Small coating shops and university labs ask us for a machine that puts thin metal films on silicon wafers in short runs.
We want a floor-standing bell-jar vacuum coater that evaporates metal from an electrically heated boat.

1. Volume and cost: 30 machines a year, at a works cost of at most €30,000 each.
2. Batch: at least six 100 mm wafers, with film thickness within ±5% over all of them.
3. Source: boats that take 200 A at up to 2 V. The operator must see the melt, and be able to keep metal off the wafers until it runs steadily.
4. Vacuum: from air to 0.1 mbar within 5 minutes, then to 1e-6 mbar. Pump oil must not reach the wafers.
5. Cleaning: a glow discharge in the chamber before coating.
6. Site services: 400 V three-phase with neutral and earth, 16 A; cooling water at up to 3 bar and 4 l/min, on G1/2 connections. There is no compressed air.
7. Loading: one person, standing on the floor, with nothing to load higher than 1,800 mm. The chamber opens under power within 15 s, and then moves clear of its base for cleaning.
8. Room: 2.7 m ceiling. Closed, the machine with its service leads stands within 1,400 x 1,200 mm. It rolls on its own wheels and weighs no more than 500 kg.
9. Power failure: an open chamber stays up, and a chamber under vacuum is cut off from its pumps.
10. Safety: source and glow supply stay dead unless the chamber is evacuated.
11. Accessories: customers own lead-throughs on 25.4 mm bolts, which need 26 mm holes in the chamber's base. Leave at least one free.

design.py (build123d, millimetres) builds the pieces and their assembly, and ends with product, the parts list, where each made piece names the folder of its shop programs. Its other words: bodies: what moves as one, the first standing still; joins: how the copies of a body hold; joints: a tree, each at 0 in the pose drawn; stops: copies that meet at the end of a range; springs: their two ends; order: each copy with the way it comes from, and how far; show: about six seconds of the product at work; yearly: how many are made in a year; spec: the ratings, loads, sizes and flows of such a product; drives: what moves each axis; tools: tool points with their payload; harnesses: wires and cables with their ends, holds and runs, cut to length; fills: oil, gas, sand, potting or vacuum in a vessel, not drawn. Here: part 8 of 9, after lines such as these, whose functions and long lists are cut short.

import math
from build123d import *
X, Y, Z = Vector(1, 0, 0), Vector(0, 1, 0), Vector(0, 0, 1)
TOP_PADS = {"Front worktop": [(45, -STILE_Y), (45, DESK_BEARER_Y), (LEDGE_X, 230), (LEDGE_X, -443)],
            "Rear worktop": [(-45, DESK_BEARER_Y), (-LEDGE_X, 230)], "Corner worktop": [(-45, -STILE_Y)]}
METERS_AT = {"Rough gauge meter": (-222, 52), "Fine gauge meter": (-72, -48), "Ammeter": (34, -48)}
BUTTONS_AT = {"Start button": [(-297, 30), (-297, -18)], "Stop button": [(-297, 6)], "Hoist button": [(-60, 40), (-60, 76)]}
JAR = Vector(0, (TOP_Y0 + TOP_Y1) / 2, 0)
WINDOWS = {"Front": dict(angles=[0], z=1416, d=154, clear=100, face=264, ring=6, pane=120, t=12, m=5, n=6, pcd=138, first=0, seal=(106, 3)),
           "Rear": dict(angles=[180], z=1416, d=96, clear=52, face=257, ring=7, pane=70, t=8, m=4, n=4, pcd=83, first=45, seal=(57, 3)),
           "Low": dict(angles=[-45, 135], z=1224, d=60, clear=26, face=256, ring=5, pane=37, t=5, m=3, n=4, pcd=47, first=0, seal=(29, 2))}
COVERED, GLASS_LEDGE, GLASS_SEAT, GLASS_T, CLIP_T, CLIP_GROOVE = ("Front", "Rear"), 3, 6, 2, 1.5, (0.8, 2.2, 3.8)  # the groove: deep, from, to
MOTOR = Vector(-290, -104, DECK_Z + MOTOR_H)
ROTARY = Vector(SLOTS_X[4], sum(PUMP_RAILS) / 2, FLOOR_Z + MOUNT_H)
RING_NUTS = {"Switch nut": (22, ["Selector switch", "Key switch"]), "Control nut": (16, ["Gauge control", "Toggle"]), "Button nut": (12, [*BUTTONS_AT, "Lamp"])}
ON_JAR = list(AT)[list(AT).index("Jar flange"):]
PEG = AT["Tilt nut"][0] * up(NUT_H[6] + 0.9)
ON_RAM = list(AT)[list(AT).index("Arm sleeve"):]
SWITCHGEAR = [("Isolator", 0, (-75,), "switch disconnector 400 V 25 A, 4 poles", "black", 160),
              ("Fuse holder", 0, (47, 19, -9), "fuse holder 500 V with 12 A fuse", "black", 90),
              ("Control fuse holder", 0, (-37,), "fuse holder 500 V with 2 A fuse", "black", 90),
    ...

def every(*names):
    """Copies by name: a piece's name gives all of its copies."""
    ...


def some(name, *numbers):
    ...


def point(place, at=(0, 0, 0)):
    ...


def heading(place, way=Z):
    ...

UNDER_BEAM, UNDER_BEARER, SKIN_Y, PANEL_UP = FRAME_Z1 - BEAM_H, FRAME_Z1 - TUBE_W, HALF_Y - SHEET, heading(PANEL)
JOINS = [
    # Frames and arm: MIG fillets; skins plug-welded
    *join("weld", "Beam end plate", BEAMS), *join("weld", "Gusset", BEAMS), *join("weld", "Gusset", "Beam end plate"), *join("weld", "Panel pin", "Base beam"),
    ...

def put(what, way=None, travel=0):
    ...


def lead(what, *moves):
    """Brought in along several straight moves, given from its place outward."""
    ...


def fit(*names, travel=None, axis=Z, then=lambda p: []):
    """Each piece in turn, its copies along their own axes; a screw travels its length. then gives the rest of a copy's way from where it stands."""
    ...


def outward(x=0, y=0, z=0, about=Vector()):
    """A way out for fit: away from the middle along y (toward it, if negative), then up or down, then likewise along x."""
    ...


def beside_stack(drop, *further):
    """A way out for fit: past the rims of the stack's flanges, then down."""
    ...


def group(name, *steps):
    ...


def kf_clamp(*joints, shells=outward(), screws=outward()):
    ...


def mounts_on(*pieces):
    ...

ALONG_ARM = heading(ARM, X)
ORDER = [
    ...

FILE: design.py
    *fit(*(some(f"Pipe bracket {part}", 3, 4, 5, 6) for part in ("washer", "screw"))),
    *fit("Trap seal"), lead("@trap screens", -Z * 180, X * 300), *fit("Trap screw"),
    # The diffusion pump comes in from the back, and is raised to the valve and the backing valve together
    lead("@diffusion pump", -Z * 20, -X * 750), *fit("Stack screw-1", then=beside_stack(300, Y * 120)), *fit(every("Stack screw")[1:], then=beside_stack(300)),
    *fit("Stack nut-1", travel=14, then=beside_stack(130, Y * 120)), *fit(every("Stack nut")[1:], travel=14, then=beside_stack(130)),
    *kf_clamp(14, shells=outward(300), screws=outward(300, 25, about=JAR)),
    *fit("Hose end-6", "Hose clip-6", "Vent filter", "Gas hose clip-2", travel=22),
    # Hoist
    group("cylinder foot", put("Cylinder foot"), put("Foot seal", Z, 20), *fit("Lowering valve")), lead("@cylinder foot", Z * 180, -X * 150), *fit("Foot washer-1", "Foot bolt-1"),
    # Ram and piston go into the cylinder from below, on the bench, so that the seal never crosses the leak-off port
    group("ram", put("Hoist piston"), put("Piston seal", -Z, 20), put("Stop tube", Z, 20), put("Hoist ram", Z, 220), *fit("Keeper screw", travel=20), put("Arm dowel", Z, 30)),
    group("cylinder", put("Hoist cylinder"), put("@ram", -Z, 1440)), put("@cylinder", Z, 900),
    group("bush", put("Guide bush"), put("Ram wiper", Z, 15), *fit("Grease nipple")), put("@bush", Z, 560),
    group("key", put("Guide key"), put("Key dowel", Y, 40)), put("@key", X, 15), put("Top sensor", -X, 15), put("Outer guide half", -Y, 60), put("Inner guide half", Y, 32),
    *fit("Guide clamp screw", "Guide cover", "Cover screw"), *fit("Guide foot screw", travel=250), *fit("Leak fitting"),

    group("pump set", put(["Hoist motor", "Hoist motor shaft"]), put("Pump coupling", Y, 30), put("Bell housing", Y, 70), *fit("Bell screw"), put("Coupling guard", Y, 70),
          put(["Gear pump", "Gear pump shaft"], Y, 40), *fit("Gear pump screw"), *fit("Coupling screw", "Relief valve", "Suction fitting-1", mounts_on("Hoist motor"), travel=35)),
    group("power pack", put("Tank trough"), put(["Tank bulkhead", "Tank baffle", "Dip pipe"], Z, 90), put("Motor deck", Z, 20), put(["Tank foot", "Drain boss"], -Z, 20),
          *fit("Drain washer-3", "Drain plug-3", "Suction fitting-2", "Return fitting"), put("@pump set", Z, 30), *fit("Motor bolt", then=outward(40, about=MOTOR))),
    lead("@power pack", Z * 60, -X * 320), *fit(some("Foot washer", 2, 3, 4, 5), some("Foot bolt", 2, 3, 4, 5)),
    # Transformers, rotary pump, switchgear
    *[lead([unit, unit + " coil"], Z * 180, X * 300) for unit in ("Source transformer", "Glow transformer")],
    *fit("Transformer screw", travel=300), *fit(some("Cable lug", 3, 4), "Source washer", "Source bolt", mounts_on("Glow transformer coil"), travel=40),
    *fit("Channel washer", "Channel nut"),
    put("Backing hose", -X, 700), *kf_clamp(12, shells=outward(y=110)), group("rotary pump", put("Rotary pump"), *fit(some("KF seal", 11, 13), "Mist filter"), *kf_clamp(13)),
    lead("@rotary pump", -Z * 5, -X * 50, Z * 25, -X * 600), *kf_clamp(11), *fit("Rubber mount", travel=50, axis=-Y), *fit("Mount washer"),
    *fit(some("Mount bolt", 1, 2, 3, 4)), *fit(some("Mount bolt", 5, 6, 7, 8), then=outward(y=30, about=ROTARY)),
    put("Shelf bracket", -Y, 20), *fit("Bracket screw", then=outward(100, -200)),
    group("shelf", put("Shelf"), *fit("Earth stud-1"), put("Shelf nut", Z, 25), *fit("DIN nut", travel=8, then=outward(-25)), put("Board standoff", -Z, 12),
          *fit("DIN rail", "Wiring duct", "Duct end", "DIN screw", mounts_on("Shelf"), *(unit[0] for unit in SWITCHGEAR), "Neutral bridge", "Earth bridge",
               "Relay board", "Board screw", "Duct lid", travel=70)),
    lead("@shelf", Z * 10, -X * 850), *fit("Shelf screw", then=outward(100, -200)),
    *fit("Starter plate", "Starter plate screw", "Starter base", "Starter screw", "Starter cover", "Starter cover screw", travel=75),
    put("Door switch", Y, 30), *fit("Door switch screw"), lead(["Monitor plug", "Monitor plug boot"], Y * 125, -X * 200),
    lead("Lacing bar-1", -Z * 60, -X * 200), lead("Lacing bar-2", X * 54, -Z * 60, X * 200), *fit("Lacing screw", then=outward(y=-60, about=JAR)),
    # Fascias, worktop, desk
    *fit(*some("Earth nut", 6, 8, 10, 12), travel=60),
    group("service panel", put("Service panel"), *fit("Earth stud-5"), *fit(some("Fascia nut", 1, 2, 3, 4), some("Ledge nut", 1, 2, 3, 4), travel=8, then=outward(y=-25)),
          *fit("Rating plate", "Rating rivet", "Water union", "Conduit gland", "Gas inlet", "Grommet", "Bulkhead nut", "Gas inlet washer", "Gas inlet nut", "Hose tail", "Flow switch",
               some("Hose end", 1, 2), some("Hose clip", 1, 2), "Gas hose clip-1", travel=40)),
    group("front fascia", put("Front fascia"), *fit(some("Fascia nut", 5, 6, 7, 8), some("Ledge nut", 5, 6), travel=8, then=outward(y=-25))),
    put("@service panel", -X, 90), put("@front fascia", X, 40), *fit("Fascia screw", travel=170, then=outward(y=-30)),
    put("Earth nut-1", Z, 110), put("Earth nut-2", -Z, 178), *fit(*some("Earth nut", 5, 7, 9), travel=110, then=outward(z=200)),
    *fit("Pump earth nut", travel=8), *fit("Glow bolt", "Return screw", "Top spacer"),
    *[s for section in TOP_PADS for s in (group(section, put(section), put([a for a, b, how in JOINS if b == f"{section}-1"], -Z, 15)),)],
    put("@Front worktop", X, 280), lead("@Rear worktop", Vector(-480, 72)), lead("@Corner worktop", -Y * 250), *fit("Worktop screw", travel=70),
    group("desk", put("Desk"), lead("Desk strap", -Z * 140), *fit("Earth stud-11", then=outward(z=-60))), put("@desk", Z, 60),
    *fit("Desk screw", then=outward(-60)), *fit("Earth nut-11", travel=100, then=outward(z=160)),
    group("control panel", put("Control panel"), *fit("Earth stud-3"), put(["Variable transformer", "Variable transformer spindle"], -PANEL_UP, 40),
          *fit("Variable transformer screw", "Power dial", "Power knob", "Knob screw", travel=36),
          *[put(unit, PANEL_UP, 90) for unit in (["Selector switch", "Selector handle"], ["Key switch", "Switch key"])],
          *fit(*METERS_AT, "Gauge control", *BUTTONS_AT, "Lamp", "Toggle", "Meter nut", "Stud boot", mounts_on("Control panel"), *RING_NUTS, "Earth nut-3", travel=80)),
    put("@control panel", PANEL_UP, 160), *fit("Panel screw"),
    # Chamber fittings
    *fit("Guard spacer", "Port guard", "Guard screw", travel=70),
    *fit("Bus arm", "Bus screw", "Boat", "Boat clamp", "Boat screw", "Glow stem"), *fit("Dark-space tube", travel=200),
    *fit("Glow bar", "Glow screw", "Shutter blade", "Blade washer", "Blade screw", "Pillar stud", "Work pillar"),
    group("glow shield", put("Glow shield"), *fit("Shield collar", "Shield collar screw")), put("@glow shield", Z, 200),
    *fit("Work ring", "Work ring screw"), group("holder", put("Substrate holder"), *fit("Wafer ring")), put("@holder", Z, 25), *fit("Wafer"),
    # Jar and arm
    group("stay", put("Stay collar"), put("Stay", Z, 30), *fit("Tilt nut-1", "Tilt screw-1")),
    group("arm", put("Arm sleeve"), put("Arm top", Z, 20), put("Arm wrap", -ALONG_ARM, 230), put("Arm floor", -Z, 60), put("Sleeve bush", -Z, 40),
          put("@stay", -Z, 50), *fit("Collar screw")),
    group("jar", put("Jar shell"), put("Jar flange", -Z, 20), *fit(*(f"{kind} window boss" for kind in WINDOWS), "Jar head", "Top collar", travel=60),
          put(["Lifting pad", "Stay band"], -ALONG_ARM, 80), put(["Lifting lug", "Tilt seat"], -ALONG_ARM, 20),
          *fit(*(f"{kind} window {part}" for kind in WINDOWS for part in ("seal", "pane", "cushion", "ring", "screw")), "Lid seal", "Top lid", "Lid screw", travel=35),
          *fit(*(f"{kind} {part}" for kind in COVERED for part in ("cover glass", "glass clip")), travel=60, axis=-Z, then=outward(z=-380)),
          put("Jar seal", -Z, 15), put("@arm", -ALONG_ARM, 120), *fit("Hanger ball", "Lug screw", "Tilt nut-2", "Tilt screw-2")),
    put("@jar", Z, 520), *fit("Pivot washer", "Pivot screw"),
    group("key and tag", put(["Key ring", "Key tag", "Panel key"]), {**put(["Tag loop", "Key string"]), "in_place": "tied"}), lead("@key and tag", Z * 6, heading(PEG) * 30),
    # Front panel
    put("Panel buffer", X, 15),
    group("front panel", put("Front panel"), put("Panel tongue", -Z, 15), put(["Lock body", "Lock barrel"], X, 60), put("Lock nut", -X, 60)),
    lead("@front panel", Z * 17, X * 90), lead("Lock cam", -X * 15, -Z * 200, -X * 50), *fit("Cam screw", then=outward(-50, z=-200)),
]


# ================================================================ Motion
def hinge(name, on, place, span=None, **more):
    return {"name": name, "type": "hinge", "on": on, "moves": name, "at": point(place), "axis": list(heading(place)), **({"range": span} if span else {}), **more}


LINE_VALVES = ("roughing valve", "backing valve")
BODIES = {
    "frame": every("Base beam"),
    "piston": every("Hoist piston", "Piston seal", "Keeper screw", "Stop tube"),
    "ram": every(*ON_RAM),
    "jar": every(*ON_JAR),
    "oil pump": every("Hoist motor shaft", "Pump coupling", "Coupling screw", "Gear pump shaft"),
    "high-vacuum valve": every("Valve spindle", "Spindle seal", "Valve disc", "Disc seal", "Disc screw", "Valve actuator hub"),
    **{name: [f"{piece}-{k + 1}" for piece in ("Poppet", "Poppet seal", "Valve plunger")] for k, name in enumerate(LINE_VALVES)},
    "shutter": every("Shutter shaft", "Shutter seal", "Shutter collar", "Shutter collar screw", "Shutter blade", "Blade washer", "Blade screw", "Shutter motor hub"),
    "front panel": every("Front panel", "Panel tongue", "Lock body", "Lock nut"),
    "lock": every("Lock barrel", "Lock cam", "Cam screw"),
    "power knob": every("Power knob", "Knob screw", "Variable transformer spindle"),
    "selector": every("Selector handle"),
    "key": every("Switch key"),
    **{f"castor {k}": [f"Castor fork-{k}"] for k in range(1, 5)},
    **{f"wheel {k}": [f"Castor wheel-{k}"] for k in range(1, 5)},
}
